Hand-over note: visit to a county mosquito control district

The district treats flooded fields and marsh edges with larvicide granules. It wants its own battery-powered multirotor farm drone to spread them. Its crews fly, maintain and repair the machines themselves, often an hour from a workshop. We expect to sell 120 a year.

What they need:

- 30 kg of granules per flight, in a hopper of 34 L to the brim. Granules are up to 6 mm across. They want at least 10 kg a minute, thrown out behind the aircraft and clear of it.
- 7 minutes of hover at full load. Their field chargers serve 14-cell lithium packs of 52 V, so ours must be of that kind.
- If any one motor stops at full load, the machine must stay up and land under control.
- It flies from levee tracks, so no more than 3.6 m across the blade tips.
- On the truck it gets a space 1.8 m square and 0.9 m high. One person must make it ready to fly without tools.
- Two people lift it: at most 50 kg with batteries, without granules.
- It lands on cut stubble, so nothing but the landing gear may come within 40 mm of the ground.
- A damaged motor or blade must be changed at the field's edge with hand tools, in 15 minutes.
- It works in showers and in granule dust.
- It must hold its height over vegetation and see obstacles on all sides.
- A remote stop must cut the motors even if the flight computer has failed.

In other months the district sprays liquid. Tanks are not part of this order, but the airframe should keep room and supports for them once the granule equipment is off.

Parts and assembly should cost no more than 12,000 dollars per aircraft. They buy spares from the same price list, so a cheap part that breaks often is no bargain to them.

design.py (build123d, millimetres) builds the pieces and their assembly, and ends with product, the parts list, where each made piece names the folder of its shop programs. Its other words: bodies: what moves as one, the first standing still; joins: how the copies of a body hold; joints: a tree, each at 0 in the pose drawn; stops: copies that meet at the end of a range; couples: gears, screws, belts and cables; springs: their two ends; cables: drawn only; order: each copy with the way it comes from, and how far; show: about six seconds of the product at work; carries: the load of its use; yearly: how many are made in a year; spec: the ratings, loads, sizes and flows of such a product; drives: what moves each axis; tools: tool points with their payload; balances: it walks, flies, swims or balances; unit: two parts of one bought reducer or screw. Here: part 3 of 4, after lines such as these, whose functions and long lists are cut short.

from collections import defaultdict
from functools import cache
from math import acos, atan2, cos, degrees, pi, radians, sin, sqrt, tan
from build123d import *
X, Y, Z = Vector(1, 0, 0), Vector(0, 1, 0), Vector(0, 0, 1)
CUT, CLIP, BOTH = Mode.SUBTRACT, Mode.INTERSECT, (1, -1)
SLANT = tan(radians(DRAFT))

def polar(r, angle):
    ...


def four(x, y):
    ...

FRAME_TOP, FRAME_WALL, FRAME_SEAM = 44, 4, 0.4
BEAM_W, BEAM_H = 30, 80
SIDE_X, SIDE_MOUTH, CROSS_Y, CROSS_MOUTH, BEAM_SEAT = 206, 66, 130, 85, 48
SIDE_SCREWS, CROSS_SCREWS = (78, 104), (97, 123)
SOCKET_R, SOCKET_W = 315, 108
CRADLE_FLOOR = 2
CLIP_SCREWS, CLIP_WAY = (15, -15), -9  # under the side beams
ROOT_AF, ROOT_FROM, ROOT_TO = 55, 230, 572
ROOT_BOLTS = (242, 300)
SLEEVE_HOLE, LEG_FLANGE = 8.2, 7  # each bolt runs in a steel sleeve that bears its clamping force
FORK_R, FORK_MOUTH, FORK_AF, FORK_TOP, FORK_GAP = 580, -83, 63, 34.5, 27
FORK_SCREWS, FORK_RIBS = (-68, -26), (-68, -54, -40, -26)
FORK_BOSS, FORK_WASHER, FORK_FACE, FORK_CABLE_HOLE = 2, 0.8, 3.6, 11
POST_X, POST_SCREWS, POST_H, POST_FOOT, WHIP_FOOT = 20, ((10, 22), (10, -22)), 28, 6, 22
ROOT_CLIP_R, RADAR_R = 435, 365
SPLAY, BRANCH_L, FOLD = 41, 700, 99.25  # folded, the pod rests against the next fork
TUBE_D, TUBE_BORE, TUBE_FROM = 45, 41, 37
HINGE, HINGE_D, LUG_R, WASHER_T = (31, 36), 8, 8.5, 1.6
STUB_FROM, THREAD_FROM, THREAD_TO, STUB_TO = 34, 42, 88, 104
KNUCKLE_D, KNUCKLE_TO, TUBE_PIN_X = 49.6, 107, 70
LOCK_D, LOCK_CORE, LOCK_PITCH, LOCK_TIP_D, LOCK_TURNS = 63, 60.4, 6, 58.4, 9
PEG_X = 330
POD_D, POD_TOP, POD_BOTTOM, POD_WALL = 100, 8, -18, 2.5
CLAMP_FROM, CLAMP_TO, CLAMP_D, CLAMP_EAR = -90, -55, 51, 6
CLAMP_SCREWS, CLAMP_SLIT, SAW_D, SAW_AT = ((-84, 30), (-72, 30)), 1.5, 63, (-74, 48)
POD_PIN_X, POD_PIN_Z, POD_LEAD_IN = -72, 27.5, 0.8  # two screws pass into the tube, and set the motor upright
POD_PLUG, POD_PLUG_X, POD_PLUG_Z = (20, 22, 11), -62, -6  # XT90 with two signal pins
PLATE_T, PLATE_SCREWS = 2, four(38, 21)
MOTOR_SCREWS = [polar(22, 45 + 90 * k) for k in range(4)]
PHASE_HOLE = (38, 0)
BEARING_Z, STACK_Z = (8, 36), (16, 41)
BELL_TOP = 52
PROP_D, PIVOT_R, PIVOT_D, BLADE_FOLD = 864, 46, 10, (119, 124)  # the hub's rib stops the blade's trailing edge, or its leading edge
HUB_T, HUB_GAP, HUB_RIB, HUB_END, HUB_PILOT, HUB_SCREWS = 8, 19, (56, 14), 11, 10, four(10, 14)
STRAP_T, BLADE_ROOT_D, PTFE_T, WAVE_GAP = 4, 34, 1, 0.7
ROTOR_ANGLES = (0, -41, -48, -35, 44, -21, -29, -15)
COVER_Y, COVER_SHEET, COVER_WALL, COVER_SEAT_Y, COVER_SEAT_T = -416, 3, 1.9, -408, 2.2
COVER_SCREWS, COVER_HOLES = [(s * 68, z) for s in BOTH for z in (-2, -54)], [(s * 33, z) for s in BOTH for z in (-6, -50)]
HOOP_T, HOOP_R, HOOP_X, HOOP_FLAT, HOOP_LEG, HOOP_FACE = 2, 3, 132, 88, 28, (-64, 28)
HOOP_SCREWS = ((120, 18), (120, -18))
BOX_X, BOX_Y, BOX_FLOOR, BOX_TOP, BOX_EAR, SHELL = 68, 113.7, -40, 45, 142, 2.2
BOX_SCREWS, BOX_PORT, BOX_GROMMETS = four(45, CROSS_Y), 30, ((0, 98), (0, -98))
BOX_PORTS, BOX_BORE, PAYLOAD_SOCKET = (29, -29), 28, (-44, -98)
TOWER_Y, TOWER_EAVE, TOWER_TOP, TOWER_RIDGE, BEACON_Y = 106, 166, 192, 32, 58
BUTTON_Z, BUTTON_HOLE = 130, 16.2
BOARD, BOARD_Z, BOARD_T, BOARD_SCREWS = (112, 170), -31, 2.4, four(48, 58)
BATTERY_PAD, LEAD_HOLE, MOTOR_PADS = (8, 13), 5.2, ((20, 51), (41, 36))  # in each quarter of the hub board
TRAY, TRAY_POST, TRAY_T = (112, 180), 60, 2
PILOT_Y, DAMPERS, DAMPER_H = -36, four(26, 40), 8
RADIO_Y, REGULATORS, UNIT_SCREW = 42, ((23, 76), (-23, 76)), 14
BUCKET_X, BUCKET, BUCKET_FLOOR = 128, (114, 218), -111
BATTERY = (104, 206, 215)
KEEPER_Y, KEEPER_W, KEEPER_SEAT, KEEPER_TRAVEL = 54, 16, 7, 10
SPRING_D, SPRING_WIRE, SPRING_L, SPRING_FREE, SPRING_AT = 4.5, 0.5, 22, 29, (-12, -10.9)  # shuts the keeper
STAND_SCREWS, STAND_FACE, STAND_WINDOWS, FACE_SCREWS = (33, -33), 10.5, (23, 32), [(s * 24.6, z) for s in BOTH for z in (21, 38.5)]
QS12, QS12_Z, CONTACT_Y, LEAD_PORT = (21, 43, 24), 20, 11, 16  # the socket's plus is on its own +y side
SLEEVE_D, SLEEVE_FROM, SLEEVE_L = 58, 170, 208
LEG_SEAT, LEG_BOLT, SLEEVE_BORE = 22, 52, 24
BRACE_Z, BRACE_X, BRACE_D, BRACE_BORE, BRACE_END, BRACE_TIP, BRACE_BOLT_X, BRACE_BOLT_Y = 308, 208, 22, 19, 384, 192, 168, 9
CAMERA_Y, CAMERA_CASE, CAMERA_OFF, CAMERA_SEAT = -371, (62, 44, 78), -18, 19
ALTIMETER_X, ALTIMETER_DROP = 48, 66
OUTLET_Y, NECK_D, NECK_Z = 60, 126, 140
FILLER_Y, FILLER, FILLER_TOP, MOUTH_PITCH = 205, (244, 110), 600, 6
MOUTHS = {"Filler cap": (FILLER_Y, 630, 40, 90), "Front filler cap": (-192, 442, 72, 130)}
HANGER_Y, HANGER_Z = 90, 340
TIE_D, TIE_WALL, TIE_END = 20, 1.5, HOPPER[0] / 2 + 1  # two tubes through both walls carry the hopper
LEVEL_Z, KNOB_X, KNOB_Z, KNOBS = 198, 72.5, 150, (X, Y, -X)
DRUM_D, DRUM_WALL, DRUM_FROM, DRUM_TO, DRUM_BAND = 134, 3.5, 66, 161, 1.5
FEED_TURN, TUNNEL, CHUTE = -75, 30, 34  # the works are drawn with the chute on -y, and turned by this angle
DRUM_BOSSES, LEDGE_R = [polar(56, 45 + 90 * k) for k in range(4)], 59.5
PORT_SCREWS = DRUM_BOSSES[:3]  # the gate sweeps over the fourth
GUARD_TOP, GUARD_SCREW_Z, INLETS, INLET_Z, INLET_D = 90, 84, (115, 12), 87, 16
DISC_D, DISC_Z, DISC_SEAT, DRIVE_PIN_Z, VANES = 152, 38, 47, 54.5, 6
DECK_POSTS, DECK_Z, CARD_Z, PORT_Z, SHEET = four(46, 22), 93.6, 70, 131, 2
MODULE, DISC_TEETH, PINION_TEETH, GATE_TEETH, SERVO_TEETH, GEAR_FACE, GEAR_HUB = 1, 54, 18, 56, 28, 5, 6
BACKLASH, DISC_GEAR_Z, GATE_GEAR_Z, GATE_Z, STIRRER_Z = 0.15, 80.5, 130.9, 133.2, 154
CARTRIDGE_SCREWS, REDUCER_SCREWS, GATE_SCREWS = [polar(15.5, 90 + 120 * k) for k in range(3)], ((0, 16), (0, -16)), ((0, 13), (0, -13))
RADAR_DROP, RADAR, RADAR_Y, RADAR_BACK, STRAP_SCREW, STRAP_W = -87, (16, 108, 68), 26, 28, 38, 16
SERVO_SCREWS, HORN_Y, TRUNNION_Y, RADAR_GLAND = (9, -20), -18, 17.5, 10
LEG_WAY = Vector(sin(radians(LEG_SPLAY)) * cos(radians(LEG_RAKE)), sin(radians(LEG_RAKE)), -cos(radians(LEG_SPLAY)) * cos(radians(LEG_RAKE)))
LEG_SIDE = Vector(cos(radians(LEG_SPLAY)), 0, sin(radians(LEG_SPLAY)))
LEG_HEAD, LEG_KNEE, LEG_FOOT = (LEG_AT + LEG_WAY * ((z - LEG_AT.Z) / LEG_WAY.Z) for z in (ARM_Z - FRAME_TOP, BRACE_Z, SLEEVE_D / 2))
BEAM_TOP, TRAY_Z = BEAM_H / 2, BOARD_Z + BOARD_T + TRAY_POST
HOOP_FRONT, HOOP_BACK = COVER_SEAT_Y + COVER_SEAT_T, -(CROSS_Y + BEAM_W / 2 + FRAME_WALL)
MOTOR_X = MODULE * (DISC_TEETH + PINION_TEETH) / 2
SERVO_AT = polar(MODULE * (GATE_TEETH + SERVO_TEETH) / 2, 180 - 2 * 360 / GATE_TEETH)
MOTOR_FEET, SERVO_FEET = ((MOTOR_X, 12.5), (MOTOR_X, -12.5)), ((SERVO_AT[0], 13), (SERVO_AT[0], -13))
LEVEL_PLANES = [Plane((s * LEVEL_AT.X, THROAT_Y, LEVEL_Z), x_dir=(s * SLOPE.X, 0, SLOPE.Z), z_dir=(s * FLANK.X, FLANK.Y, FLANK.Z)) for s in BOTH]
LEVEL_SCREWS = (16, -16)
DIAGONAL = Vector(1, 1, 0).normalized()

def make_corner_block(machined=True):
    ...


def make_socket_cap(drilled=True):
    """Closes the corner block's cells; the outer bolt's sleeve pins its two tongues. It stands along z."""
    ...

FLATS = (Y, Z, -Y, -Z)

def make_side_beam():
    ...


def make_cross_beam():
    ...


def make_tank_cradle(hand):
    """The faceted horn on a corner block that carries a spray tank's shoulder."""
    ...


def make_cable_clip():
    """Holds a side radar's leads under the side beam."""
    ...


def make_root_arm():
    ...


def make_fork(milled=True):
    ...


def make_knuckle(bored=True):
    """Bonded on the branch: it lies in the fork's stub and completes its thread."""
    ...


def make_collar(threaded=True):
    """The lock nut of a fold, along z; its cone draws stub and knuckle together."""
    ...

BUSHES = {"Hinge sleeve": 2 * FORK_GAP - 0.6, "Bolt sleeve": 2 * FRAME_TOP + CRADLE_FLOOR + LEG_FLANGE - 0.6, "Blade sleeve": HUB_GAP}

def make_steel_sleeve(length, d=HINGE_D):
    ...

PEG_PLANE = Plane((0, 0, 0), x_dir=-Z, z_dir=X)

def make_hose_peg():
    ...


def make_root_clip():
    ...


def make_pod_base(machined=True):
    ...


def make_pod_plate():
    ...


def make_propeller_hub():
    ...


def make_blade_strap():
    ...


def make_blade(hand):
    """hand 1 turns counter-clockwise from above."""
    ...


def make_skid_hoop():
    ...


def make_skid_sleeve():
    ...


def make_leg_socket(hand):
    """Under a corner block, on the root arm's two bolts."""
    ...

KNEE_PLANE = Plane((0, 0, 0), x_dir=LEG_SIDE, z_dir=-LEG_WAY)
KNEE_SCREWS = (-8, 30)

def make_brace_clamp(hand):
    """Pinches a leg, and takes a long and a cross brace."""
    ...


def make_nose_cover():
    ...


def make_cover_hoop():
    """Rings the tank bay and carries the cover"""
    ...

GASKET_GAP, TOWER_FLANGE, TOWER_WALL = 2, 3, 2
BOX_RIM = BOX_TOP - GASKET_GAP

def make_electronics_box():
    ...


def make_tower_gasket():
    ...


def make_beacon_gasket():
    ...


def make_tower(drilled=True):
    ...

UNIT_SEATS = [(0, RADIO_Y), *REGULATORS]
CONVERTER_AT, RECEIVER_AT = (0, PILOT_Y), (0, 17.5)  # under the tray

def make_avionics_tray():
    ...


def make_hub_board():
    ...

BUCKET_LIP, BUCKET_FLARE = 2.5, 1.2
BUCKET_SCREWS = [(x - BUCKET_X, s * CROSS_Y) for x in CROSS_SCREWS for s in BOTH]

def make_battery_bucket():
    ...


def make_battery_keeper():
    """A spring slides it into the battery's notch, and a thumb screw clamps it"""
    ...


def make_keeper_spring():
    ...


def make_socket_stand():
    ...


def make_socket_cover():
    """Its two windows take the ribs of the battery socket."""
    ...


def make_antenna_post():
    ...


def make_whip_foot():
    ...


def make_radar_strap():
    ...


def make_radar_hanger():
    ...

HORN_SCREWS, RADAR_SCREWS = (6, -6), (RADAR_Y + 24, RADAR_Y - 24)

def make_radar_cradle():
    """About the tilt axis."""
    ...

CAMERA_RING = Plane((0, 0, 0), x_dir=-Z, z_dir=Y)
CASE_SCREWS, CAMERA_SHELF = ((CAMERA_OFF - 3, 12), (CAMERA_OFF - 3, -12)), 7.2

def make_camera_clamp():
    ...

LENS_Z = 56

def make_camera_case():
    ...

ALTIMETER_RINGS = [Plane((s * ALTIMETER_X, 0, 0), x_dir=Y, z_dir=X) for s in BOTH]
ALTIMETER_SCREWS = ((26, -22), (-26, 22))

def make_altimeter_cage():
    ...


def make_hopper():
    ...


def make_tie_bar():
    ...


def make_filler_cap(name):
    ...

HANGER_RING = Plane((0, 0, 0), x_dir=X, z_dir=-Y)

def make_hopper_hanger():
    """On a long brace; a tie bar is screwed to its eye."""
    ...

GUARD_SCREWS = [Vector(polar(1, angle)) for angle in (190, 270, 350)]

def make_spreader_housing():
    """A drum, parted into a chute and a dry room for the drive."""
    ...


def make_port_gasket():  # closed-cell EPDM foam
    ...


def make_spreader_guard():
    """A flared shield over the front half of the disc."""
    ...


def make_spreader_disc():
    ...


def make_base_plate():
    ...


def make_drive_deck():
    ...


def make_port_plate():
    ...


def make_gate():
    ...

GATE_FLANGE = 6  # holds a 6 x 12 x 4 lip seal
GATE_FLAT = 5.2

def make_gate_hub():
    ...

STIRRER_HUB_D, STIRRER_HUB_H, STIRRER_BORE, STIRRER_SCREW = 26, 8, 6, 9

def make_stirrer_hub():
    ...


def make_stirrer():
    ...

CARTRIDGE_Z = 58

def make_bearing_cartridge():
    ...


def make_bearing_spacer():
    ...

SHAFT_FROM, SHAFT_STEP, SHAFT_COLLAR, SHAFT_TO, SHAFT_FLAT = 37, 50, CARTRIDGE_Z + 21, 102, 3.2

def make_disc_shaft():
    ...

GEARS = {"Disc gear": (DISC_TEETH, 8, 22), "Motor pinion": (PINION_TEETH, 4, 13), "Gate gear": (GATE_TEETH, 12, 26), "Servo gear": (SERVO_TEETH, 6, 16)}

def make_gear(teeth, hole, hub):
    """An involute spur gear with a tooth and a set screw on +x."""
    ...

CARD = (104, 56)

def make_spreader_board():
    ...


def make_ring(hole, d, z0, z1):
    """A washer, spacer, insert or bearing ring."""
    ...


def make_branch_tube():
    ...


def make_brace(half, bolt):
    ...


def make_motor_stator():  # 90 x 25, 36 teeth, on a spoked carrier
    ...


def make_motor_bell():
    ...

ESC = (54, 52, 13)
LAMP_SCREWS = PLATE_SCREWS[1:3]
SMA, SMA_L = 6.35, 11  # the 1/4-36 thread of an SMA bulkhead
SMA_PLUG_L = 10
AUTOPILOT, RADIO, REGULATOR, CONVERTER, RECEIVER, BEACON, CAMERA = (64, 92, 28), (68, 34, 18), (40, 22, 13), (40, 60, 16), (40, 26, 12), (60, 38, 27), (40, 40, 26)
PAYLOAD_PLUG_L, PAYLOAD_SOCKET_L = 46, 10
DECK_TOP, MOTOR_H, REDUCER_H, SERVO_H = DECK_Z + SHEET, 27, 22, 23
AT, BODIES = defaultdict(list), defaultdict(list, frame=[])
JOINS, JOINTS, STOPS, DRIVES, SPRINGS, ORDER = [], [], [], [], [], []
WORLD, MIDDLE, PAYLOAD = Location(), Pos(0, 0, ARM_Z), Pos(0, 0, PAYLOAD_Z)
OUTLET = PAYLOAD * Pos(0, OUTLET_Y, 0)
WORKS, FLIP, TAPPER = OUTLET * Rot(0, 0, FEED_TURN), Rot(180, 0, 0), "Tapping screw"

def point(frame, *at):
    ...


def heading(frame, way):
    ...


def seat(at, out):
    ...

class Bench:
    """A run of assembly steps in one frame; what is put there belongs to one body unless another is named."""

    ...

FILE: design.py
def at_level(points, z):
    return [(x, y, z) for x, y in points]


def hinge(name, on, frame, at=(0, 0, 0), axis=Z, **more):
    JOINTS.append({"name": name, "type": "hinge", "on": on, "moves": name, "at": point(frame, *at), "axis": heading(frame, axis), **more})


def gear_side(turn):
    """One skid with its clamps, sockets, long brace and hangers."""
    side = Bench(Rot(0, 0, turn))
    hoop = side.put("Skid hoop")
    for s in BOTH:
        JOINS.append([side.put("Skid sleeve", seat((LEG_FOOT.X, s * SLEEVE_FROM, LEG_FOOT.Z), Y * s), along=hoop), hoop, "press"])
    for s, hand in zip(BOTH, "AB"):
        mirrored = lambda v: Vector(v.X, s * v.Y, v.Z)
        JOINS.append([side.put(f"Brace clamp {hand}", Pos(mirrored(LEG_KNEE)), mirrored(-LEG_WAY), 260), hoop, "clamp"])
        for piece, out in (("Screw M4x20", KNEE_PLANE.y_dir), ("Lock nut M4", -KNEE_PLANE.y_dir)):
            side.fasten(piece, [mirrored(LEG_KNEE + KNEE_PLANE.from_local_coords((22.5, 0, z)) + out * 7) for z in KNEE_SCREWS], mirrored(out))
        side.put(f"Leg socket {hand}", Pos(0, 0, LEG_HEAD.Z), mirrored(-LEG_WAY), 70)
        for piece, out in (("Screw M5x45", LEG_SIDE), ("Lock nut M5", -LEG_SIDE)):
            side.fasten(piece, [mirrored(LEG_HEAD + LEG_WAY * LEG_BOLT + out * 18.5)], out, 50)
    hangers = side.step([side.copy("Hopper hanger", Pos(BRACE_X, s * HANGER_Y, BRACE_Z)) for s in BOTH], -X, 60)
    brace = side.put("Long brace", Pos(BRACE_X, 0, BRACE_Z) * Rot(0, 0, 90), Y, 760)
    JOINS.extend([hanger, brace, "clamp"] for hanger in hangers)
    for s in BOTH:
        side.on(Pos(BRACE_X, s * HANGER_Y, BRACE_Z)).pinch(HANGER_RING, BRACE_D)
    return side


def landing_gear():
    gear = gear_side(0)
    front = Bench(Pos(0, -LEG_KNEE.Y, BRACE_Z))
    cage = front.put("Altimeter cage")
    front.put("Altimeter", Pos(0, 0, -ALTIMETER_DROP), -Z, 20)
    front.fasten("Screw M3x8", at_level(ALTIMETER_SCREWS, 3 - ALTIMETER_DROP), Z)
    JOINS.append([cage, front.put("Cross brace", WORLD, X, 260), "clamp"])
    for ring in ALTIMETER_RINGS:
        front.pinch(ring, BRACE_D)
    gear.mount("front brace", front, -X, 60)
    gear.put("Cross brace", Pos(0, LEG_KNEE.Y, BRACE_Z), -X, 60)
    gear.mount("left skid", gear_side(180), -X, 60)
    bolts = four(BRACE_BOLT_X, LEG_KNEE.Y) + four(BRACE_X, LEG_KNEE.Y + BRACE_BOLT_Y)
    gear.fasten("Screw M4x40", at_level(bolts, BRACE_Z + 16), Z, 45)
    gear.fasten("Lock nut M4", at_level(bolts, BRACE_Z - 16), -Z)

    eye = Bench(Pos(-BRACE_X, CAMERA_Y, BRACE_Z))
    case, wall = eye.on(Pos(CAMERA_OFF, 0, CAMERA_SEAT)), -CAMERA_CASE[1] / 2
    case.put("Camera case")
    case.put("Camera", Plane((0, wall + 3, LENS_Z - 10), x_dir=-X, z_dir=Y).location, Y, 50)
    case.fasten("Screw M3x8", [(s * UNIT_SCREW, wall, LENS_Z - 10) for s in BOTH], -Y)
    JOINS.append([eye.put("Camera clamp", WORLD, -Z, 20), "Long brace-2", "clamp"])
    eye.fasten("Long tapping screw", at_level(CASE_SCREWS, CAMERA_SEAT - CAMERA_SHELF), -Z, 15)
    gear.mount("camera", eye, -Y, 50)
    gear.on(eye.frame).pinch(CAMERA_RING, BRACE_D)
    return gear


def fit_gear(bench, piece, place, way, travel, body):
    """A gear, and the set screw whose tip bears on its shaft."""
    hole = GEARS[piece][1]
    name = bench.put(piece, place, way, travel, body)
    flat = {"Disc gear": SHAFT_FLAT, "Gate gear": GATE_FLAT}.get(piece)
    tip, length = (flat, 8) if flat else (hole / 2, 5)
    bench.on(place, body).fasten(f"Set screw M3x{length}", [(tip + length, 0, GEAR_FACE + GEAR_HUB / 2)], X, 8)
    return name


def spreader():
    drive, spindle = Bench(WORKS), Bench(WORKS, "disc")
    cartridge, shaft = drive.put("Bearing cartridge", Pos(0, 0, CARTRIDGE_Z)), spindle.put("Disc shaft")
    JOINS.append([drive.put("Lip seal", Pos(0, 0, CARTRIDGE_Z + 1), Z, 30), cartridge, "press"])
    for z in (CARTRIDGE_Z + 16, CARTRIDGE_Z + 5):
        outer, inner = spindle.step([spindle.copy("Disc bearing outer", Pos(0, 0, z), "frame"), spindle.copy("Disc bearing inner", Pos(0, 0, z))], -Z, 50)
        JOINS.extend([[outer, cartridge, "glue"], [inner, shaft, "press"]])
        if not AT["Bearing spacer"]:
            spindle.put("Bearing spacer", Pos(0, 0, z - 6), -Z, 50)
    drive.mount("disc spindle", spindle, Z, 50)
    drive.put("Base plate", Pos(0, 0, DRUM_FROM - SHEET), Z, 50)
    drive.fasten("Screw M3x8", at_level(CARTRIDGE_SCREWS, DRUM_FROM), Z)
    drive.fasten("Screw M3x16", at_level(DECK_POSTS, DRUM_FROM - SHEET), -Z)
    drive.fasten("Board spacer", at_level(DECK_POSTS, DRUM_FROM), Z)
    drive.put("Spreader board", Pos(0, 0, CARD_Z), Z, 50)
    drive.fasten("Deck post", at_level(DECK_POSTS, CARD_Z + 1.6), Z)
    fit_gear(drive, "Disc gear", Pos(0, 0, DISC_GEAR_Z), Z, 30, "disc")

    deck = Bench(WORKS)
    deck.put("Drive deck", Pos(0, 0, DECK_Z))
    top = deck.on(Pos(0, 0, DECK_TOP))
    top.step([top.copy("Disc motor", Pos(MOTOR_X, 0)), top.copy("Disc motor shaft", Pos(MOTOR_X, 0, -15), "disc motor")], Z, 30)
    top.step([top.copy("Reducer"), top.copy("Reducer input", body="disc"), top.copy("Reducer output", Rot(0, 0, -FEED_TURN), "stirrer")], Z, 30)
    top.step([top.copy("Gate servo", Pos(SERVO_AT[0], 0)), top.copy("Gate servo shaft", Pos(*SERVO_AT, SERVO_H - 8), "gate servo")], Z, 30)
    deck.fasten("Screw M3x8", at_level(MOTOR_FEET + REDUCER_SCREWS + SERVO_FEET, DECK_Z), -Z)
    mesh = degrees(atan2(SERVO_AT[1], SERVO_AT[0]))
    fit_gear(deck, "Motor pinion", Pos(MOTOR_X, 0, DISC_GEAR_Z) * Rot(0, 0, 180 / PINION_TEETH), -Z, 20, "disc motor")
    drive.mount("drive deck", deck, Z, 40)
    drive.fasten("Screw M3x8", at_level(DECK_POSTS, DECK_TOP), Z, 45)
    fit_gear(drive, "Servo gear", Pos(*SERVO_AT, GATE_GEAR_Z - 0.5) * Rot(0, 0, mesh + 180 / SERVO_TEETH) * FLIP, Z, 20, "gate servo")

    gate = Bench(WORKS)
    leaf = gate.on(Pos(0, 0, GATE_Z + SHEET), "gate")
    leaf.put("Gate", Pos(0, 0, -SHEET))
    hub = leaf.put("Gate hub", WORLD, Z, 30)
    leaf.fasten("Screw M3x8", at_level(GATE_SCREWS, GATE_FLANGE), Z)
    JOINS.append([leaf.put("Stirrer seal", Pos(0, 0, GATE_FLANGE - 0.2) * FLIP, Z, 15), hub, "press"])
    leaf.put("Gate O-ring", Pos(0, 0, (PORT_Z - GATE_Z) / 2), -Z, 25)
    gate.put("Port plate", Pos(0, 0, PORT_Z), -Z, 30)
    fit_gear(gate, "Gate gear", Pos(0, 0, GATE_GEAR_Z) * FLIP, -Z, 20, "gate")

    unit = Bench(OUTLET)
    housing = unit.put("Spreader housing")
    for out in (Vector(polar(1, angle)) for angle in INLETS):
        JOINS.append([*unit.fasten("Inlet grommet", [out * (DRUM_D / 2 - SHELL - 0.3) + Z * INLET_Z], out, 12), housing, "snap"])
    unit.put("Spreader guard", WORLD, -Y, 100)
    for out in GUARD_SCREWS:
        unit.fasten("Screw M4x12", [out * (DRUM_D / 2 + 3) + Z * GUARD_SCREW_Z], out, 15)
        unit.fasten("Lock nut M4", [out * (DRUM_D / 2 - SHELL - 0.12) + Z * GUARD_SCREW_Z], -out, 12)
    unit.mount("spreader drive", drive, -Z, 110)
    works = unit.on(Rot(0, 0, FEED_TURN))
    works.fasten(TAPPER, at_level(DRUM_BOSSES, DRUM_FROM - SHEET), -Z)
    JOINS.append([works.put("Port gasket", Pos(0, 0, PORT_Z - GASKET_GAP), Z, 45), housing, "glue"])  # self-adhesive
    unit.mount("gate", gate, Z, 60)
    works.fasten(TAPPER, at_level(PORT_SCREWS, PORT_Z + SHEET), Z, 45)
    paddle = unit.on(Pos(0, 0, STIRRER_Z), "stirrer")
    hub = paddle.put("Stirrer hub", Pos(0, 0, -STIRRER_HUB_H), Z, 20)
    JOINS.append([paddle.put("Shear pin", seat((-STIRRER_HUB_D / 2, 0, -STIRRER_HUB_H / 2), X), X, 90), hub, "press"])  # driven in through a knob's hole
    paddle.put("Stirrer", Rot(0, 0, 90), Z, 20)
    paddle.fasten("Screw M3x8", [(0, s * STIRRER_SCREW, SHEET) for s in BOTH], Z)
    works.put("Drive pin", seat((-9, 0, DRIVE_PIN_Z), X), X, 30, "disc")
    JOINS.append(["Drive pin-1", "Disc shaft-1", "press"])
    works.put("Spreader disc", WORLD, -Z, 30, "disc")
    unit.put("Washer M5", Pos(0, 0, DISC_SEAT) * FLIP, -Z, 20, "disc")
    unit.put("Wing nut", Pos(0, 0, DISC_SEAT - 1) * FLIP, -Z, 20, "disc")

    hinge("disc", "frame", OUTLET, (0, 0, CARD_Z), -Z)
    hinge("disc motor", "frame", WORKS, (MOTOR_X, 0, DECK_TOP), -Z)
    hinge("stirrer", "frame", OUTLET, (0, 0, DECK_TOP + REDUCER_H), -Z)
    hinge("gate", "frame", OUTLET, (0, 0, PORT_Z), range=[0, 90])
    hinge("gate servo", "frame", WORKS, (*SERVO_AT, DECK_TOP + SERVO_H))
    # At full speed the rated torque throws 15 kg a minute; a gate that passes more asks for a slower disc.
    DRIVES.append({"joint": "disc", "by": ["Disc motor-1", "Disc motor shaft-1"], "rated": 0.27, "peak": 0.6, "speed": 7500})
    DRIVES.append({"joint": "gate", "by": ["Gate servo-1", "Gate servo shaft-1"], "rated": 0.8, "peak": 2.2, "speed": 150})
    return unit


def hopper():
    tub = Bench(PAYLOAD)
    neck = Bench(OUTLET, steps=tub.steps)
    shell = tub.put("Hopper")
    for n, t in enumerate(BOTH, 1):
        tie = Bench(PAYLOAD * Pos(0, t * HANGER_Y, HANGER_Z))
        bar = tie.put("Tie bar")
        JOINS.extend([*tie.fasten("Tube insert", [(s * TIE_END, 0, 0)], X * s), bar, "press"] for s in BOTH)  # knurled
        tub.mount(f"tie bar {n}", tie, X, 400)
    for out in KNOBS:
        JOINS.append([*neck.fasten("Rivet nut M5", [out * (NECK_D / 2) + Z * KNOB_Z], out, 12), shell, "crimp"])
    for plane in LEVEL_PLANES:
        pod = tub.on(plane.location)
        JOINS.extend([nut, shell, "crimp"] for nut in pod.fasten("Rivet nut M3", [(x, 0, 0) for x in LEVEL_SCREWS], Z))
        pod.put("Level sensor", Pos(0, 0, 1), Z, 20)
        pod.fasten("Screw M3x10", [(x, 0, 5) for x in LEVEL_SCREWS], Z)
    for cap, (y, z, *_) in MOUTHS.items():
        name = cap.lower()
        tub.screw_on(cap, Pos(0, y, z), MOUTH_PITCH, 5, 10, name)
        JOINTS.append({"name": name, "type": "screw", "on": "frame", "moves": name, "at": point(PAYLOAD, 0, y, z), "axis": [0, 0, 1], "pitch": MOUTH_PITCH, "range": [0, 1800], "comes_out": True})
    tub.mount("spreader", spreader(), -Z, 50)
    for out in KNOBS:
        neck.fasten("Thumb screw", [out * KNOB_X + Z * KNOB_Z], out, 18)
    return tub


ARMS = [MIDDLE * Rot(0, 0, 45 + 90 * k) for k in range(4)]
FORKS = [arm * Pos(FORK_R, 0) for arm in ARMS]
RADARS = [arm * Pos(RADAR_R, 0) * Rot(0, 0, 45) for arm in ARMS]
BRANCHES = [(2 * k + j + 1, k, hand, FORKS[k] * Rot(0, 0, hand * SPLAY)) for k in range(4) for j, hand in enumerate((-1, 1))]
ENDS = [MIDDLE * Rot(0, 0, turn) for turn in (0, 180)]
STOWED, RESTS = {}, {}


def centre_frame():
    halves = []
    for end in ENDS:
        half = Bench(end)
        cross = half.put("Cross beam", Pos(0, -CROSS_Y))
        for x in BOX_PORTS:  # the box's drafted wall squeezes the thick lip by a fifth
            JOINS.append([half.put("Port grommet", seat((x, BEAM_W / 2 - CROSS_Y, 0), -Y), Y, 15), cross, "snap"])
        half.put("Corner block", FLIP, X, 60)
        half.put("Corner block", Rot(0, 0, 180), -X, 60)
        half.beam_screws([(s * x, -CROSS_Y, -FRAME_TOP) for s in BOTH for x in CROSS_SCREWS], -Z)
        halves.append(half)
    frame = Bench(steps=halves[0].steps)
    for end in ENDS:
        frame.put("Side beam", end * Pos(SIDE_X, 0), Y, 60)
    frame.mount("rear yoke", halves[1], Y, 60)
    for t in BOTH:
        frame.on(MIDDLE).beam_screws([spot for y in SIDE_SCREWS for spot in at_level(four(SIDE_X, y), t * FRAME_TOP)], Z * t)
    for end in ENDS:
        under = frame.on(end * Pos(SIDE_X, 0, -BEAM_TOP))
        under.put("Cable clip", WORLD, -Z, 20)
        under.fasten("Button screw M4x8", [(0, y, -2.5) for y in CLIP_SCREWS], -Z)
    for k, arm in enumerate(ARMS):
        root = Bench(arm)
        tube = root.put("Root arm")
        root.put("Fork", Pos(FORK_R, 0), X, 90)
        for n in FLATS:
            root.fasten("Washer M4", [X * (FORK_R + x) + n * (FORK_TOP - FORK_WASHER) for x in FORK_SCREWS], n)
            screws = root.fasten("Screw M4x12", [X * (FORK_R + x) + n * FORK_TOP for x in FORK_SCREWS], n)
            if n.Y:
                RESTS[k, round(n.Y)] = screws[0]
        JOINS.append([root.put("Root clip", Pos(ROOT_CLIP_R, 0), -X, 220), tube, "clamp"])
        root.fasten(TAPPER, [(ROOT_CLIP_R, ROOT_AF / 2 + 7, 3.5)], Z)
        frame.on(arm).put("Socket cap", Plane((SOCKET_R, 0, 0), x_dir=Y, z_dir=X).location, X, 40)
        frame.on(arm).mount(f"root arm {k + 1}", root, X, 120)
    return frame


def pod(i, hand, frame, angle):
    """A motor pod and, as a group of its own, its propeller."""
    branch, rotor = f"fold {i}", f"rotor {i}"
    unit = Bench(frame, branch)
    stator = unit.put("Motor stator")
    bell = unit.copy("Motor bell", Rot(0, 0, angle), rotor)
    for z, way in zip(BEARING_Z, (-Z, Z)):
        outer, inner = unit.step([unit.copy("Motor bearing outer", Pos(0, 0, z)), unit.copy("Motor bearing inner", Pos(0, 0, z), rotor)], way, 20)
        JOINS.extend([[outer, stator, "press"], [inner, bell, "press"]])
    unit.step([bell], Z, 60)
    unit.put("Shaft clip", Pos(0, 0, 6.9), -X, 20, rotor)
    base = unit.put("Pod base", WORLD, -Z, 40)
    inlet = Pos(POD_PLUG_X, 0, POD_PLUG_Z)
    socket = unit.put("Pod socket", inlet, -X, 55)
    JOINS.extend([[socket, base, "glue"], [unit.put("Pod plug", inlet, -X, 55), socket, "press"]])  # potted in; the plug's sprung contacts hold it
    unit.fasten("Screw M4x8", at_level(MOTOR_SCREWS, POD_TOP - 3), -Z, 40)
    under, floor = Bench(frame, branch), POD_BOTTOM - PLATE_T
    JOINS.append([under.put("Pod plate", Pos(0, 0, floor)), under.put("Speed controller", Pos(0, 0, POD_BOTTOM), Z, 20), "glue"])  # potted on its heat sink
    unit.mount(f"controller {i}", under, -Z, 30)
    unit.put("Lamp " + ("white" if frame.position.Y > 0 else "red" if frame.position.X > 0 else "green"), Pos(0, 0, floor), -Z, 20)
    unit.fasten("Screw M3x10", [(x, y, floor - 2 * (x < 0)) for x, y in PLATE_SCREWS], -Z)

    prop = Bench(frame * Pos(0, 0, BELL_TOP) * Rot(0, 0, angle), rotor)
    prop.put("Propeller hub")
    pivots = [(s * PIVOT_R, 0) for s in BOTH]
    prop.fasten("Blade sleeve", at_level(pivots, HUB_T), Z)
    prop.fasten("Wave washer", at_level(pivots, HUB_T), Z)
    washers = prop.fasten("Blade washer", at_level(pivots, HUB_T + WAVE_GAP), Z)
    hinge(rotor, branch, frame, (0, 0, BEARING_Z[1]), Z * hand)
    for turn, end, washer in zip((0, 180), "ab", washers):
        place = Rot(0, 0, turn) * Pos(PIVOT_R, 0, HUB_T + (HUB_GAP + WAVE_GAP) / 2)
        blade = prop.put("Blade CCW" if hand > 0 else "Blade CW", place, Z, 30, f"blade {i}{end}")
        hinge(f"blade {i}{end}", rotor, prop.frame * place, range=[-BLADE_FOLD[hand < 0], BLADE_FOLD[hand > 0]], holds_by=[washer, blade])
    prop.fasten("Blade washer", at_level(pivots, HUB_T + HUB_GAP - PTFE_T), Z)
    prop.put("Blade strap", Pos(0, 0, HUB_T + HUB_GAP), Z, 20)
    prop.fasten("Screw M6x30", at_level(pivots, HUB_T + HUB_GAP + STRAP_T), Z, 35)  # sleeve and strap keep the swinging blade off the screw
    DRIVES.append({"joint": rotor, "by": [stator, bell], "rated": 4.6, "peak": 8, "speed": 27000})
    STOWED[i] = {rotor: (hand * (90 - angle) + 16) % 360, f"blade {i}a": 93, f"blade {i}b": -93}
    return unit, prop, base


shop = Bench(steps=ORDER)
ORDER += landing_gear().steps
shop.mount("centre frame", centre_frame(), Z, 200)
for k, arm in enumerate(ARMS):
    shop.put("Tank cradle " + "AB"[k % 2], MIDDLE * Rot(0, 0, 180 * (k in (1, 2))) * Pos(0, 0, FRAME_TOP), Z, 30)
    above, below = FRAME_TOP + CRADLE_FLOOR, -FRAME_TOP - LEG_FLANGE
    for piece, z, out, travel in (("Bolt sleeve", below, Z, 160), ("Washer M6", above, Z, 60), ("Screw M6x110", above + WASHER_T, Z, 160),
                                  ("Washer M6", below, -Z, 15), ("Lock nut M6", below - WASHER_T, -Z, 15)):
        shop.on(arm).fasten(piece, [(r, 0, z) for r in ROOT_BOLTS], out, travel)

PROPELLERS, FOLDS = [], []
for i, k, hand, frame in BRANCHES:
    fold, lie = f"fold {i}", frame * (WORLD if hand > 0 else FLIP)
    pin = [(HINGE[0], hand * HINGE[1])]
    hinge(fold, "frame", frame, (*pin[0], 0), Z * hand, range=[0, FOLD])
    FOLDS.append(JOINTS[-1])
    limb = Bench(lie, fold)
    knuckle, tube = limb.put("Knuckle"), limb.put("Branch tube", WORLD, X, 90)
    JOINS += [[tube, knuckle, "glue"], [limb.put("Tube pin", seat((TUBE_PIN_X, 0.1 - KNUCKLE_D / 2, 0), Y), Y, 70), knuckle, "press"]]
    limb.put("Hinge sleeve", Pos(*HINGE, -FORK_GAP), Z, 60, "frame")
    for s in BOTH:
        washer, = limb.on(body="frame").fasten("Thrust washer", [(*HINGE, s * (FORK_GAP - WASHER_T))], Z * s, 10)
    FOLDS[-1]["holds_by"] = [washer, knuckle]  # the hinge's nut is set until 8 N at the pod just swings an unlocked branch
    here = shop.on(frame)
    here.mount(f"branch {i}", limb, X, 100)
    for piece, s in (("Screw M6x85", 1), ("Lock nut M6", -1)):
        here.fasten("Washer M6", at_level(pin, s * FORK_TOP), Z * s)
        here.fasten(piece, at_level(pin, s * (FORK_TOP + WASHER_T)), Z * s, 95)
    here = here.on(body=fold)
    collar = shop.on(lie).screw_on("Collar", Rot(0, 90, 0), LOCK_PITCH, LOCK_TURNS, 570, f"collar {i}")
    JOINTS.append({"name": f"collar {i}", "type": "screw", "on": fold, "moves": f"collar {i}", "at": point(frame, THREAD_TO, 0), "axis": heading(frame, X),
                   "pitch": LOCK_PITCH, "range": [0, 360 * LOCK_TURNS], "comes_out": True})
    if abs(heading(frame, X)[0]) > 0.5:
        JOINS.append([here.put("Hose peg", Pos(PEG_X, 0), X, 330), tube, "clamp"])
        here.on(Pos(PEG_X, 0)).pinch(PEG_PLANE, TUBE_D, 2.5)
    here = here.on(Pos(BRANCH_L, 0))
    unit, prop, base = pod(i, hand, here.frame, ROTOR_ANGLES[i - 1] - 45 - 90 * k - hand * SPLAY)
    here.mount(f"pod {i}", unit, X, 50)
    for s in BOTH:
        here.fasten("Button screw M4x8", [(POD_PIN_X, 0, s * POD_PIN_Z)], Z * s, 15)
    here.fasten("Screw M4x12", at_level(CLAMP_SCREWS, CLAMP_EAR), Z)
    JOINS.append([base, tube, "clamp"])
    STOPS += [{"joint": fold, "at": 0, "between": [knuckle, f"Fork-{k + 1}"]}, {"joint": fold, "at": FOLD, "between": [base, RESTS[(k + hand) % 4, -hand]]}]
    PROPELLERS.append(prop)
for i, joint in enumerate(FOLDS, 1):  # a branch folds once its collar is off, and its own and its neighbours' blades are stowed
    joint["after"] = {f"collar {i}": 360 * LOCK_TURNS, **STOWED[i], **STOWED[i % 8 + 1], **STOWED[(i - 2) % 8 + 1]}

middle, box = shop.on(MIDDLE), Bench(MIDDLE)
tub = box.put("Electronics box")
JOINS += [[insert, tub, "press"] for insert in box.fasten("Insert M3", at_level(BOARD_SCREWS, BOARD_Z), Z, 100)]  # knurled and set with heat
JOINS += [[grommet, tub, "snap"] for grommet in box.step([box.copy("Grommet", Pos(x, y, BOX_FLOOR)) for x, y in BOX_GROMMETS], -Z, 15)]
box.fasten("Payload socket", [(*PAYLOAD_SOCKET, BOX_FLOOR)], -Z)
box.fasten("Socket nut", [(*PAYLOAD_SOCKET, BOX_FLOOR + SHELL)], Z, 100)
box.put("Hub board", Pos(0, 0, BOARD_Z), Z, 100)
box.fasten("Tray post", at_level(BOARD_SCREWS, BOARD_Z + BOARD_T), Z, 100)
middle.mount("electronics box", box, Z, 200)
tray = Bench(MIDDLE * Pos(0, 0, TRAY_Z))
tray.put("Avionics tray")
for piece, (x, y) in (("Payload converter", CONVERTER_AT), ("Stop receiver", RECEIVER_AT)):
    tray.put(piece, Pos(x, y) * FLIP, -Z, 20)
    tray.fasten("Screw M3x8", [(x + s * UNIT_SCREW, y, TRAY_T) for s in BOTH], Z)
for piece, (x, y) in zip(("Radio", "Regulator", "Regulator"), UNIT_SEATS):
    tray.put(piece, Pos(x, y, TRAY_T), Z, 30)
tray.fasten("Screw M3x8", [(x + s * UNIT_SCREW, y, 0) for x, y in UNIT_SEATS for s in BOTH], -Z)
pilot = Bench(tray.frame * Pos(0, PILOT_Y, TRAY_T))
pilot.put("Autopilot", Pos(0, 0, DAMPER_H))

pilot.step([pilot.copy("Damper", Pos(x, y)) for x, y in DAMPERS], -Z, 15)
tray.mount("autopilot", pilot, Z, 30)
tray.fasten("Screw M3x6", [(x, PILOT_Y + y, 0) for x, y in DAMPERS], -Z)
middle.mount("avionics", tray, Z, 150)
middle.fasten("Screw M3x8", at_level(BOARD_SCREWS, TRAY_Z + TRAY_T), Z)
JOINS.append([middle.put("Tower gasket", Pos(0, 0, BOX_RIM), Z, 60), tub, "glue"])  # self-adhesive
tower = Bench(MIDDLE)
JOINS.append([tower.put("Tower"), tower.put("Beacon gasket", Pos(0, BEACON_Y, TOWER_TOP), Z, 20), "glue"])  # self-adhesive
tower.put("Beacon", Pos(0, BEACON_Y, TOWER_TOP + GASKET_GAP), Z, 20)
tower.fasten("Screw M3x10", [(s * UNIT_SCREW, BEACON_Y, TOWER_TOP - TOWER_WALL) for s in BOTH], -Z, 160)
panel = tower.on(seat((0, TOWER_Y - (BUTTON_Z - BOX_TOP) * SLANT, BUTTON_Z), Y + Z * SLANT))
panel.fasten("Arming button", [(0, 0, 0)], Z)
panel.fasten("Button nut", [(0, 0, -TOWER_WALL)], -Z)
middle.mount("tower", tower, Z, 100)
middle.fasten("Screw M5x16", at_level(BOX_SCREWS, BOX_TOP + TOWER_FLANGE), Z)

for n, end in enumerate(ENDS, 1):
    here = shop.on(end)
    here.put("Battery bucket", Pos(BUCKET_X, 0), Z, 240)
    here.beam_screws([(BUCKET_X + x, y, FRAME_TOP + BUCKET_LIP) for x, y in BUCKET_SCREWS], Z, "Long limiter", "Screw M5x16")
    stand = here.on(Pos(SIDE_X, 0, BEAM_TOP))
    holder = Bench(stand.frame)
    holder.put("Socket stand")
    socket = holder.put("Battery socket", Pos(0, 0, QS12_Z), X, 30)
    holder.put("Socket cover", WORLD, X, 15)
    holder.fasten("Servo screw", [(STAND_FACE + 2, y, z) for y, z in FACE_SCREWS], X, 15)
    stand.mount(f"battery socket {n}", holder, Z, 30)
    stand.fasten("Screw M4x10", [(0, y, 4) for y in STAND_SCREWS], Z, 55)
    latch, guide = f"keeper {n}", stand.on(Pos(0, KEEPER_Y, KEEPER_SEAT))
    coil_seat = guide.frame * seat((*SPRING_AT, STRAP_T / 2), X)
    spring = guide.put("Keeper spring", seat((*SPRING_AT, STRAP_T / 2), X), -X, 30)
    SPRINGS.append({"copy": spring, "from": [latch, point(coil_seat, 0, 0, 0)], "to": ["frame", point(coil_seat, 0, 0, SPRING_L)]})
    pair = [guide.put("Battery keeper", WORLD, -X, 30, latch), *guide.fasten("Thumb screw", [(0, 0, STRAP_T)], Z)]
    here.put("Battery", Pos(BUCKET_X, 0, BUCKET_FLOOR + SHELL), Z, 330, aside={pair[0]: [KEEPER_TRAVEL * v for v in heading(end, X)]})
    JOINTS.append({"name": latch, "type": "slide", "on": "frame", "moves": latch, "at": point(stand.frame, 0, KEEPER_Y, KEEPER_SEAT), "axis": heading(end, X),
                   "range": [0, KEEPER_TRAVEL], "holds_by": pair[::-1]})
    STOPS += [{"joint": latch, "at": at, "between": pair} for at in (0, KEEPER_TRAVEL)]
    JOINS.append([stand.put("Battery plug", Pos(0, 0, QS12_Z), Z, 20), socket, "press"])  # its sprung contacts hold it, and a hand pulls it
    hoop = Bench(end)
    band = hoop.put("Cover hoop")
    JOINS += [[nut, band, "press"] for nut in hoop.fasten("Clinch nut M4", [(x, HOOP_FRONT + HOOP_T, z) for x, z in COVER_SCREWS], Y, 10)]
    here.mount(f"cover hoop {n}", hoop, -Y, 150)
    here.fasten("Screw M5x12", [(s * x, HOOP_BACK - HOOP_T, z) for s in BOTH for x, z in HOOP_SCREWS], -Y)
    here.put("Nose cover", WORLD, -Y, 140)
    here.fasten("Button screw M4x8", [(x, COVER_SEAT_Y, z) for x, z in COVER_SCREWS], -Y)

for k, (arm, fork, frame) in enumerate(zip(ARMS, FORKS, RADARS), 1):
    tilt, unit = f"radar {k}", Bench(frame)
    hanger = unit.put("Radar hanger")
    axle = unit.on(Pos(0, 0, RADAR_DROP))
    servo = axle.step([axle.copy("Tilt servo"), axle.copy("Tilt horn", body=tilt)], -Y, 30)
    axle.fasten("Servo screw", [(x, -8, 0) for x in SERVO_SCREWS], -Y, 20)
    head = Bench(axle.frame, tilt)
    head.put("Radar cradle")
    head.put("Radar", WORLD, X, 20)
    head.fasten("Screw M3x10", [(RADAR_BACK - 4, y, 0) for y in RADAR_SCREWS], -X)
    here = shop.on(arm * Pos(RADAR_R, 0))
    here.mount(f"radar mount {k}", unit, -Z, 35)
    JOINS += [[half, f"Root arm-{k}", "clamp"] for half in (hanger, here.put("Radar strap", WORLD, Z, 50))]
    here.fasten("Screw M4x20", [(0, s * STRAP_SCREW, 6.5) for s in BOTH], Z)
    here.fasten("Lock nut M4", [(0, s * STRAP_SCREW, -6.5) for s in BOTH], -Z, 40)
    axle = shop.on(axle.frame, tilt)
    axle.mount(f"radar head {k}", head, X, 50)
    axle.fasten("Screw M2x6", [(0, HORN_Y - 4, z) for z in HORN_SCREWS], -Y)
    pivot = axle.on(body="frame")
    pivot.fasten("Pivot bush", [(0, TRUNNION_Y, 0)], Y, 10)
    pivot.fasten(TAPPER, [(0, TRUNNION_Y + 4, 0)], Y, 15)
    hinge(tilt, "frame", axle.frame, (0, HORN_Y + 6, 0), Y, range=[-25, 25])
    DRIVES.append({"joint": tilt, "by": servo, "rated": 0.1, "peak": 0.3, "speed": 400})
    mast = shop.on(fork * (FLIP if k % 2 else WORLD) * Pos(0, 0, FORK_TOP))
    if k % 2:
        whip = Bench(mast.frame)
        whip.put("Whip foot")
        whip.put("Whip antenna", Pos(POST_X, 0, WHIP_FOOT), Z, 20)
        whip.fasten("Antenna nut", [(POST_X, 0, WHIP_FOOT - 2.5)], -Z)
        whip.put("Antenna plug", Pos(POST_X, 0, WHIP_FOOT - SMA_L), -Z, 30)
        mast.mount(f"whip {k}", whip, Z, 20)
    else:
        foot = mast.put("Antenna post", WORLD, Z, 20)
    mast.fasten("Long tapping screw", at_level(POST_SCREWS, POST_FOOT), Z, 15)
    if not k % 2:
        JOINS.append([mast.put("GPS puck", Pos(POST_X, 0, POST_H), Z, 20), foot, "glue"])  # on its adhesive pad

shop.mount("hopper", hopper(), -Z, 450)
for s in BOTH:
    for piece, x in (("Washer M5", TIE_END + 7), ("Screw M5x16", TIE_END + 8)):
        shop.on(PAYLOAD).fasten(piece, [(s * x, t * HANGER_Y, HANGER_Z) for t in BOTH], X * s)
middle.put("Payload plug", seat((*PAYLOAD_SOCKET, BOX_FLOOR), -Z), path=[[0, 0, -12], [-14, -20, 0], [-37, -22, 0], [0, -100, 0], [0, 0, 250]])  # by hand, through the nose bay
for i, prop in enumerate(PROPELLERS, 1):
    shop.mount(f"propeller {i}", prop, Z, 30)
    Bench(prop.frame, prop.body, ORDER).fasten("Screw M4x16", at_level(HUB_SCREWS, HUB_T), Z)


# ---------------------------------------------------------------- harness

# Each lead is one round cable up to its socket or terminals on the board; its plug or lugs, its ties and the putty that packs the grommets are left out
CABLES = []
BOARD_TOP = BOARD_Z + BOARD_T
SENSOR_PLUG_X, SENSOR_PLUG_Y = (29, 17.5, -6, -29, -17.5, 6), 79.5  # radar, servo, camera, radar, servo, height radar: each plug passes the grommet
GPS_PLUG, GAUGE_PLUG, SPREADER_PLUG, BUTTON_PLUG, RECEIVER_PLUG = (42, SENSOR_PLUG_Y), (39, 55), (-30, -63.5), (-49, 21), (-49, -22)
PILOT_PLUG, PAYLOAD_PLUG, FEED_PLUGS = (-48, 0), (0, SPREADER_PLUG[1]), ((48, 14), (48, 0), (48, -14))
CARD_PLUGS = {"supply": (-45, -7), "servo": (-30, 22.5), "motor": (31.5, 22.5), "left level": (-32, -21), "right level": (0, 20)}
LUG_Z = BOARD_TOP + 6


def via(frame, *spots, body="frame"):
    """Points of a cable's way, each x, y, z and, where it matters, the cable's direction there."""
    return [(body, Vector(point(frame, *s[:3])), heading(frame, s[3]) if len(s) > 3 else None) for s in spots]


def cable(d, way, finish="black rubber"):
    through = []
    for n, (body, at, direction) in enumerate(way):
        legs = [b[1] - a[1] for a, b in zip(way, way[1:])][max(n - 1, 0):n + 1]
        through.append([body, list(at), direction or heading(WORLD, sum((leg.normalized() for leg in legs), Vector()))])
    CABLES.append({"d": d, "finish": finish, "through": through})


def quarter(k, *spots):
    """Points drawn for the corner at +x, +y, carried to corner k."""
    sx, sy = four(1, 1)[k]
    return via(MIDDLE, *((sx * x, sy * y, z, *(Vector(sx * w.X, sy * w.Y, w.Z) for w in way)) for x, y, z, *way in spots))


def into_box(side, slot):
    """Up through a grommet in the box's floor, and over the board's edge to its sensor plug."""
    (x, y), gy, px, py = polar(4.6, 60 * slot), BOX_GROMMETS[0][1], SENSOR_PLUG_X[slot], SENSOR_PLUG_Y
    return via(MIDDLE, (x, side * (gy + y), BOX_FLOOR - 5, Z), (x, side * (gy + y), BOARD_TOP + 12, Z),
               ((x + px) / 2, side * (gy + y + py) / 2, BOARD_TOP + 24, Vector(px - x, side * (py - gy - y))), (px, side * py, BOARD_TOP + 1, -Z))


# Three loose turns in the branch store 90 mm of cable; the fold draws 70
SLACK = [(135 + 33 * n, *polar(15, 270 + 90 * n), Vector(21, *polar(15, 90 * n))) for n in range(13)]
for i, k, hand, frame in BRANCHES:
    z, (x, y), fold = 5.2 * hand, MOTOR_PADS[hand > 0], f"fold {i}"
    cable(10, quarter(k, (x, y, LUG_Z, Y + Z / 2), (25, 104, z, Y), (57, 136, z, X), (136, 132, z, X), (170, 153, z, DIAGONAL), (232, 215, z, DIAGONAL))
          + via(FORKS[k], (-190, -hand * 13, 2.2 * z, X), (-120, hand * 14, 2.2 * z, X), (-50, hand * 7, 0, X), (8, hand * 8, 0))
          + via(frame, (46, -7, -5, X), (TUBE_PIN_X + 10, -6, -9, X), *SLACK, (BRANCH_L + POD_PLUG_X - POD_PLUG[0], 0, POD_PLUG_Z, X), body=fold))
    motor = frame * Pos(BRANCH_L, 0)
    for d, y, colour in ((4.5, 5.5, "red"), (2, 0, "black"), (4.5, -5.5, "black")):
        cable(d, via(motor, (POD_PLUG_X + POD_PLUG[0], y, POD_PLUG_Z, X), (-ESC[0] / 2, y, -7.5, X), body=fold), f"{colour} rubber")
    for y in (-2.7, 0, 2.7):  # the windings' own enamelled ends, 4.9 mm2 each: 10 s at peak current warms them by 14 K
        cable(2.5, via(motor, (ESC[0] / 2, y, -7, X), (PHASE_HOLE[0], y, 4, Z), (PHASE_HOLE[0], y, STACK_Z[0], Z), body=fold), "copper")
    cable(1.5, via(motor, (-ESC[0] / 2, 0, -13.5, -X), (LAMP_SCREWS[0][0], 0, POD_BOTTOM - PLATE_T, -Z), body=fold))

# Both sockets are wired alike, and the second is turned half round. Plus always runs aft and minus forward, so its two leads cross in the side beam.
PACK_TOP = BUCKET_FLOOR + SHELL + BATTERY[2]
for end, (aft, forward) in zip(ENDS, ((0, 3), (1, 2))):
    for pole, k, colour in ((1, aft, "red rubber"), (-1, forward, "black rubber")):
        y = pole * CONTACT_Y
        cable(8, via(end, (SIDE_X, y, BEAM_TOP + 58, Z), (SIDE_X - 27, y + 3 * pole, BEAM_TOP + 93, -X), (SIDE_X - 54, y + 6 * pole, PACK_TOP, -Z)), colour)
        cable(8, via(end, (SIDE_X, y, BEAM_TOP + QS12_Z, -Z), (SIDE_X, y, 32, -Z))
              + quarter(k, (SIDE_X + 7 * pole, 48, 0, Y), (SIDE_X, 97, 0, Y), (SIDE_X - 28, 125, 0, -X), (60, 126, 0, -X), (33, 99, 0, -Y), (10, 52, -6), (*BATTERY_PAD, LUG_Z, -Y - Z / 3)), colour)
    cable(2, via(end, (SIDE_X, 0, BEAM_TOP + 58, Z), (SIDE_X - 27, 0, BEAM_TOP + 93, -X), (SIDE_X - 54, 0, PACK_TOP, -Z)))
    cable(2, via(end, (SIDE_X - 5.4, CONTACT_Y, BEAM_TOP + QS12_Z, -Z), (SIDE_X - 5.4, CONTACT_Y, 32, -Z))
          + quarter(aft, (SIDE_X - 6, 48, 9, Y), (SIDE_X - 4, 100, 8, Y), (SIDE_X - 28, 122, 8, -X), (52, 123, 8, -X), (35, 106, 7, -Y), (32, 74, 4, -Y), (*GAUGE_PLUG, BOARD_TOP + 1, -Z)))

for k in range(4):
    side = four(1, 1)[k][1]
    up = 1 if k % 2 else -1
    way = via(FORKS[k], (POST_X, 0, up * (FORK_TOP + (POST_H if up > 0 else WHIP_FOOT - SMA_L - SMA_PLUG_L)), -Z * up), (POST_X, 0, up * 27, -Z * up), (POST_X - 10, 0, up * 17, -X), (-60, 0, up * 20, -X), (-210, 0, up * 20, -X))
    way += quarter(k, (235, 212, up * 13, -DIAGONAL), (173, 150, up * 12, -DIAGONAL), (136, 132, up * 11.5, -X), (46, 140, 0, -X), (18, 112, 0, -Y))
    if up > 0:
        cable(3, way + quarter(k, (24, 92, -13), (*GPS_PLUG, BOARD_TOP + 1, -Z)))
    else:
        cable(3, way + quarter(k, (15, 97, 16, Z), (22, 97, 42), (48, 70, 62), (52, side * RADIO_Y + 16, 46, -Y), (RADIO[0] / 2, side * RADIO_Y, TRAY_Z + 10, -X)))
    axle = RADARS[k] * Pos(0, 0, RADAR_DROP)
    for slot, start in enumerate((via(axle, (RADAR_BACK + 4.5, RADAR_Y + RADAR[1] / 2 + RADAR_GLAND, 0, Y), (RADAR_BACK + 3, 104, 0), body=f"radar {k + 1}"), via(axle, (-10, 10, 0, Y), (10, 62, 0), (14, 96, 4)))):
        z = -58 - 4 * slot
        x, held = SIDE_X + CLIP_WAY, -46.4 - 3.4 * slot
        if k % 2:  # a side radar's leads pass through the clip, to the far end of the box
            run = quarter(k, (250, 128, z - 6), (x + 9, 84, z), (x, 45, held, -Y), (x, -50, held, -Y), (x, -100, z, -Y), (170, -126, z, -X), (50, -122, z, -X))
        else:
            run = quarter(k, (134, 250, z - 10), (130, 175, z), (90, 134, z), (40, 118, z))
        cable(3, start + run + into_box(-side if k % 2 else side, slot + 3 * (four(1, 1)[k][0] < 0)))

cable(3, via(WORLD, (CAMERA_OFF - BRACE_X, CAMERA_Y + 7, BRACE_Z + CAMERA_SEAT + LENS_Z, Y))
      + via(PAYLOAD, (-215, -335, 366), (-150, -305, 405), (-105, -235, 440), (-88, -150, 456), (-30, -114, 458)) + into_box(-1, 2))
cable(4, via(WORLD, (41, -LEG_KNEE.Y, BRACE_Z - ALTIMETER_DROP - 8, X))
      + via(PAYLOAD, (100, -316, 204), (165, -303, 245), (182, -296, 310), (150, -285, 395), (105, -235, 440), (88, -150, 456), (30, -114, 458)) + into_box(-1, 5))
card, inlet = CARD_Z + 2.1, DRUM_D / 2
left_inlet, right_inlet = (OUTLET * Rot(0, 0, angle) * Pos(inlet, 0, INLET_Z) for angle in INLETS)
cable(5, via(WORKS, (*CARD_PLUGS["supply"], card, Z)) + via(left_inlet, (-5, 1.6, 0, X), (8, 1.6, 0, X))
      + via(PAYLOAD, (-62, 160, 112), (-125, 200, 175), (-168, 275, 236), (-186, 225, 232), (-168, 40, 226), (-186, -200, 258), (-180, -288, 300), (-150, -286, 385), (-108, -235, 424), (-88, -155, 422), (-57, -116, 421))
      + via(MIDDLE, (*PAYLOAD_SOCKET, BOX_FLOOR - PAYLOAD_PLUG_L, Z)))
cable(5, via(MIDDLE, (*PAYLOAD_SOCKET, BOX_FLOOR + PAYLOAD_SOCKET_L, Z), (-37, -79, -9), (*SPREADER_PLUG, BOARD_TOP + 1, -Z)))
left, right = (PAYLOAD * plane.location for plane in LEVEL_PLANES[::-1])
cable(2.5, via(left, (0, -13, 9, -Y)) + via(OUTLET, (-88, 24, 166), (-58, 74, 118)) + via(left_inlet, (8, 4.2, 3, -X), (-8, 4.2, 3, -X))
      + via(WORKS, (-42, -14, 88), (*CARD_PLUGS["left level"], card, -Z)))
cable(3, via(right, (0, -13, 9, -Y)) + via(PAYLOAD, (140, 200, 215), (168, 262, 232), (166, 285, 195), (146, 280, 168), (138, 262, 190), (140, 225, 205), (112, 130, 150))
      + via(right_inlet, (8, 0, 0, -X), (-6, 0, 0, -X)) + via(WORKS, (0, CARD[1] / 2 - 1, card + 1.5, -Y)))
cable(3, via(WORKS, (*CARD_PLUGS["motor"], card, Z), (*CARD_PLUGS["motor"], DECK_TOP + 6, Z), (33, 15.6, DECK_TOP + 20, Vector(0.2, -1, 0.7))), "red rubber")
cable(2, via(WORKS, (*CARD_PLUGS["servo"], card, Z), (-25, 22.5, DECK_TOP + 2, Z), (SERVO_AT[0] + 10, 14, DECK_TOP + 14, Vector(-1, -0.8, 0.3))))

shelf = TRAY_Z + TRAY_T
flank = shelf + DAMPER_H + 10
cable(5, via(MIDDLE, (*PILOT_PLUG, BOARD_TOP + 1, Z), (-47, -10, shelf, Z), (-AUTOPILOT[0] / 2, -20, flank, X)))
for s, (x, y), plug in zip(BOTH, REGULATORS, FEED_PLUGS):
    cable(3, via(MIDDLE, (*plug, BOARD_TOP + 1, Z), *([(20, 0, 12, -X), (-25, 8, 12)] if s < 0 else []), (s * 45, 28, TRAY_Z - 2, Z), (s * 40, 48, shelf + 12), (s * 38, y - REGULATOR[1] / 2, shelf + 6, Y)), "red rubber")
    cable(2.5, via(MIDDLE, (x, y, shelf + REGULATOR[2], Z), (x, 50, flank + 12, -Y), (x, PILOT_Y + AUTOPILOT[1] / 2, flank + 4, -Y)))
cable(3, via(MIDDLE, (CONVERTER[0] / 2, PILOT_Y + 16, TRAY_Z - 5, X), (*FEED_PLUGS[2], BOARD_TOP + 1, -Z)), "red rubber")
cable(4.5, via(MIDDLE, (0, PILOT_Y - CONVERTER[1] / 2, TRAY_Z - 6, -Y), (0, -81, TRAY_Z - 21, -Z), (0, -72, -7), (*PAYLOAD_PLUG, BOARD_TOP + 1, -Z)), "red rubber")
cable(3, via(MIDDLE, (0, RADIO_Y - RADIO[1] / 2, shelf + 13, -Y), (0, PILOT_Y + AUTOPILOT[1] / 2, shelf + 14, -Y)))
cable(2.5, via(MIDDLE, (0, BEACON_Y, TOWER_TOP + GASKET_GAP, -Z), (0, BEACON_Y, TOWER_TOP - 20, -Z), (8, 36, flank + 20), (8, PILOT_Y + AUTOPILOT[1] / 2, flank + 6, -Y)))
cable(2.5, via(MIDDLE, (0, TOWER_Y - 25, BUTTON_Z, -Y), (-34, 40, 100), (-48, 18, shelf + 8, -Z), (*BUTTON_PLUG, BOARD_TOP + 1, -Z)))
cable(3, via(MIDDLE, (-RECEIVER[0] / 2, RECEIVER_AT[1], TRAY_Z - 7, -X), (-38, -6, 14), (*RECEIVER_PLUG, BOARD_TOP + 1, -Z)))


if __name__ == "__main__":
    assembly = Compound(children=[
        *[at * make_corner_block() for at in AT["Corner block"]],  # Corner block
        *[at * make_socket_cap() for at in AT["Socket cap"]],  # Socket cap
        *[at * make_side_beam() for at in AT["Side beam"]],  # Side beam
        *[at * make_cross_beam() for at in AT["Cross beam"]],  # Cross beam
        *[at * make_tank_cradle(1) for at in AT["Tank cradle A"]],  # Tank cradle A
        *[at * make_tank_cradle(-1) for at in AT["Tank cradle B"]],  # Tank cradle B
        *[at * make_cable_clip() for at in AT["Cable clip"]],  # Cable clip
        *[at * make_root_arm() for at in AT["Root arm"]],  # Root arm
        *[at * make_fork() for at in AT["Fork"]],  # Fork
        *[at * make_knuckle() for at in AT["Knuckle"]],  # Knuckle
        *[at * make_collar() for at in AT["Collar"]],  # Collar
        *[at * make_steel_sleeve(BUSHES["Hinge sleeve"]) for at in AT["Hinge sleeve"]],  # Hinge sleeve
        *[at * make_steel_sleeve(BUSHES["Bolt sleeve"]) for at in AT["Bolt sleeve"]],  # Bolt sleeve
        *[at * make_steel_sleeve(BUSHES["Blade sleeve"], PIVOT_D) for at in AT["Blade sleeve"]],  # Blade sleeve
        *[at * make_hose_peg() for at in AT["Hose peg"]],  # Hose peg
        *[at * make_root_clip() for at in AT["Root clip"]],  # Root clip
        *[at * make_pod_base() for at in AT["Pod base"]],  # Pod base
        *[at * make_pod_plate() for at in AT["Pod plate"]],  # Pod plate
        *[at * make_propeller_hub() for at in AT["Propeller hub"]],  # Propeller hub
        *[at * make_blade_strap() for at in AT["Blade strap"]],  # Blade strap
        *[at * make_blade(1) for at in AT["Blade CCW"]],  # Blade CCW
        *[at * make_blade(-1) for at in AT["Blade CW"]],  # Blade CW
        *[at * make_skid_hoop() for at in AT["Skid hoop"]],  # Skid hoop
        *[at * make_skid_sleeve() for at in AT["Skid sleeve"]],  # Skid sleeve
        *[at * make_leg_socket(1) for at in AT["Leg socket A"]],  # Leg socket A
        *[at * make_leg_socket(-1) for at in AT["Leg socket B"]],  # Leg socket B
        *[at * make_brace_clamp(1) for at in AT["Brace clamp A"]],  # Brace clamp A
        *[at * make_brace_clamp(-1) for at in AT["Brace clamp B"]],  # Brace clamp B
        *[at * make_nose_cover() for at in AT["Nose cover"]],  # Nose cover
        *[at * make_cover_hoop() for at in AT["Cover hoop"]],  # Cover hoop
        *[at * make_electronics_box() for at in AT["Electronics box"]],  # Electronics box
        *[at * make_tower_gasket() for at in AT["Tower gasket"]],  # Tower gasket
        *[at * make_beacon_gasket() for at in AT["Beacon gasket"]],  # Beacon gasket
        *[at * make_tower() for at in AT["Tower"]],  # Tower
        *[at * make_avionics_tray() for at in AT["Avionics tray"]],  # Avionics tray
        *[at * make_hub_board() for at in AT["Hub board"]],  # Hub board
        *[at * make_battery_bucket() for at in AT["Battery bucket"]],  # Battery bucket
        *[at * make_battery_keeper() for at in AT["Battery keeper"]],  # Battery keeper
        *[at * make_keeper_spring() for at in AT["Keeper spring"]],  # Keeper spring
        *[at * make_socket_stand() for at in AT["Socket stand"]],  # Socket stand
        *[at * make_socket_cover() for at in AT["Socket cover"]],  # Socket cover
        *[at * make_antenna_post() for at in AT["Antenna post"]],  # Antenna post
        *[at * make_whip_foot() for at in AT["Whip foot"]],  # Whip foot
        *[at * make_radar_strap() for at in AT["Radar strap"]],  # Radar strap
        *[at * make_radar_hanger() for at in AT["Radar hanger"]],  # Radar hanger
        *[at * make_radar_cradle() for at in AT["Radar cradle"]],  # Radar cradle
        *[at * make_camera_clamp() for at in AT["Camera clamp"]],  # Camera clamp
        *[at * make_camera_case() for at in AT["Camera case"]],  # Camera case
        *[at * make_altimeter_cage() for at in AT["Altimeter cage"]],  # Altimeter cage
        *[at * make_hopper() for at in AT["Hopper"]],  # Hopper
        *[at * make_tie_bar() for at in AT["Tie bar"]],  # Tie bar
        *[at * make_filler_cap("Filler cap") for at in AT["Filler cap"]],  # Filler cap
        *[at * make_filler_cap("Front filler cap") for at in AT["Front filler cap"]],  # Front filler cap
        *[at * make_hopper_hanger() for at in AT["Hopper hanger"]],  # Hopper hanger
        *[at * make_spreader_housing() for at in AT["Spreader housing"]],  # Spreader housing
        *[at * make_spreader_guard() for at in AT["Spreader guard"]],  # Spreader guard
        *[at * make_spreader_disc() for at in AT["Spreader disc"]],  # Spreader disc
        *[at * make_base_plate() for at in AT["Base plate"]],  # Base plate
        *[at * make_drive_deck() for at in AT["Drive deck"]],  # Drive deck
        *[at * make_port_plate() for at in AT["Port plate"]],  # Port plate
        *[at * make_port_gasket() for at in AT["Port gasket"]],  # Port gasket
        *[at * make_gate() for at in AT["Gate"]],  # Gate
        *[at * make_gate_hub() for at in AT["Gate hub"]],  # Gate hub
        *[at * make_stirrer() for at in AT["Stirrer"]],  # Stirrer
        *[at * make_stirrer_hub() for at in AT["Stirrer hub"]],  # Stirrer hub
        *[at * make_bearing_cartridge() for at in AT["Bearing cartridge"]],  # Bearing cartridge
        *[at * make_bearing_spacer() for at in AT["Bearing spacer"]],  # Bearing spacer
        *[at * make_disc_shaft() for at in AT["Disc shaft"]],  # Disc shaft
        *[at * make_gear(*GEARS["Disc gear"]) for at in AT["Disc gear"]],  # Disc gear
        *[at * make_gear(*GEARS["Motor pinion"]) for at in AT["Motor pinion"]],  # Motor pinion
        *[at * make_gear(*GEARS["Gate gear"]) for at in AT["Gate gear"]],  # Gate gear
        *[at * make_gear(*GEARS["Servo gear"]) for at in AT["Servo gear"]],  # Servo gear
        *[at * make_spreader_board() for at in AT["Spreader board"]],  # Spreader board
        *[at * make_branch_tube() for at in AT["Branch tube"]],  # Branch tube
        *[at * make_brace(BRACE_END, LEG_KNEE.Y + BRACE_BOLT_Y) for at in AT["Long brace"]],  # Long brace
        *[at * make_brace(BRACE_TIP, BRACE_BOLT_X) for at in AT["Cross brace"]],  # Cross brace
        *[at * make_motor_stator() for at in AT["Motor stator"]],  # Motor stator
        *[at * make_motor_bell() for at in AT["Motor bell"]],  # Motor bell
        *[at * make_ring(16.2, 24, 0, 6) for at in AT["Motor bearing outer"]],  # Motor bearing outer
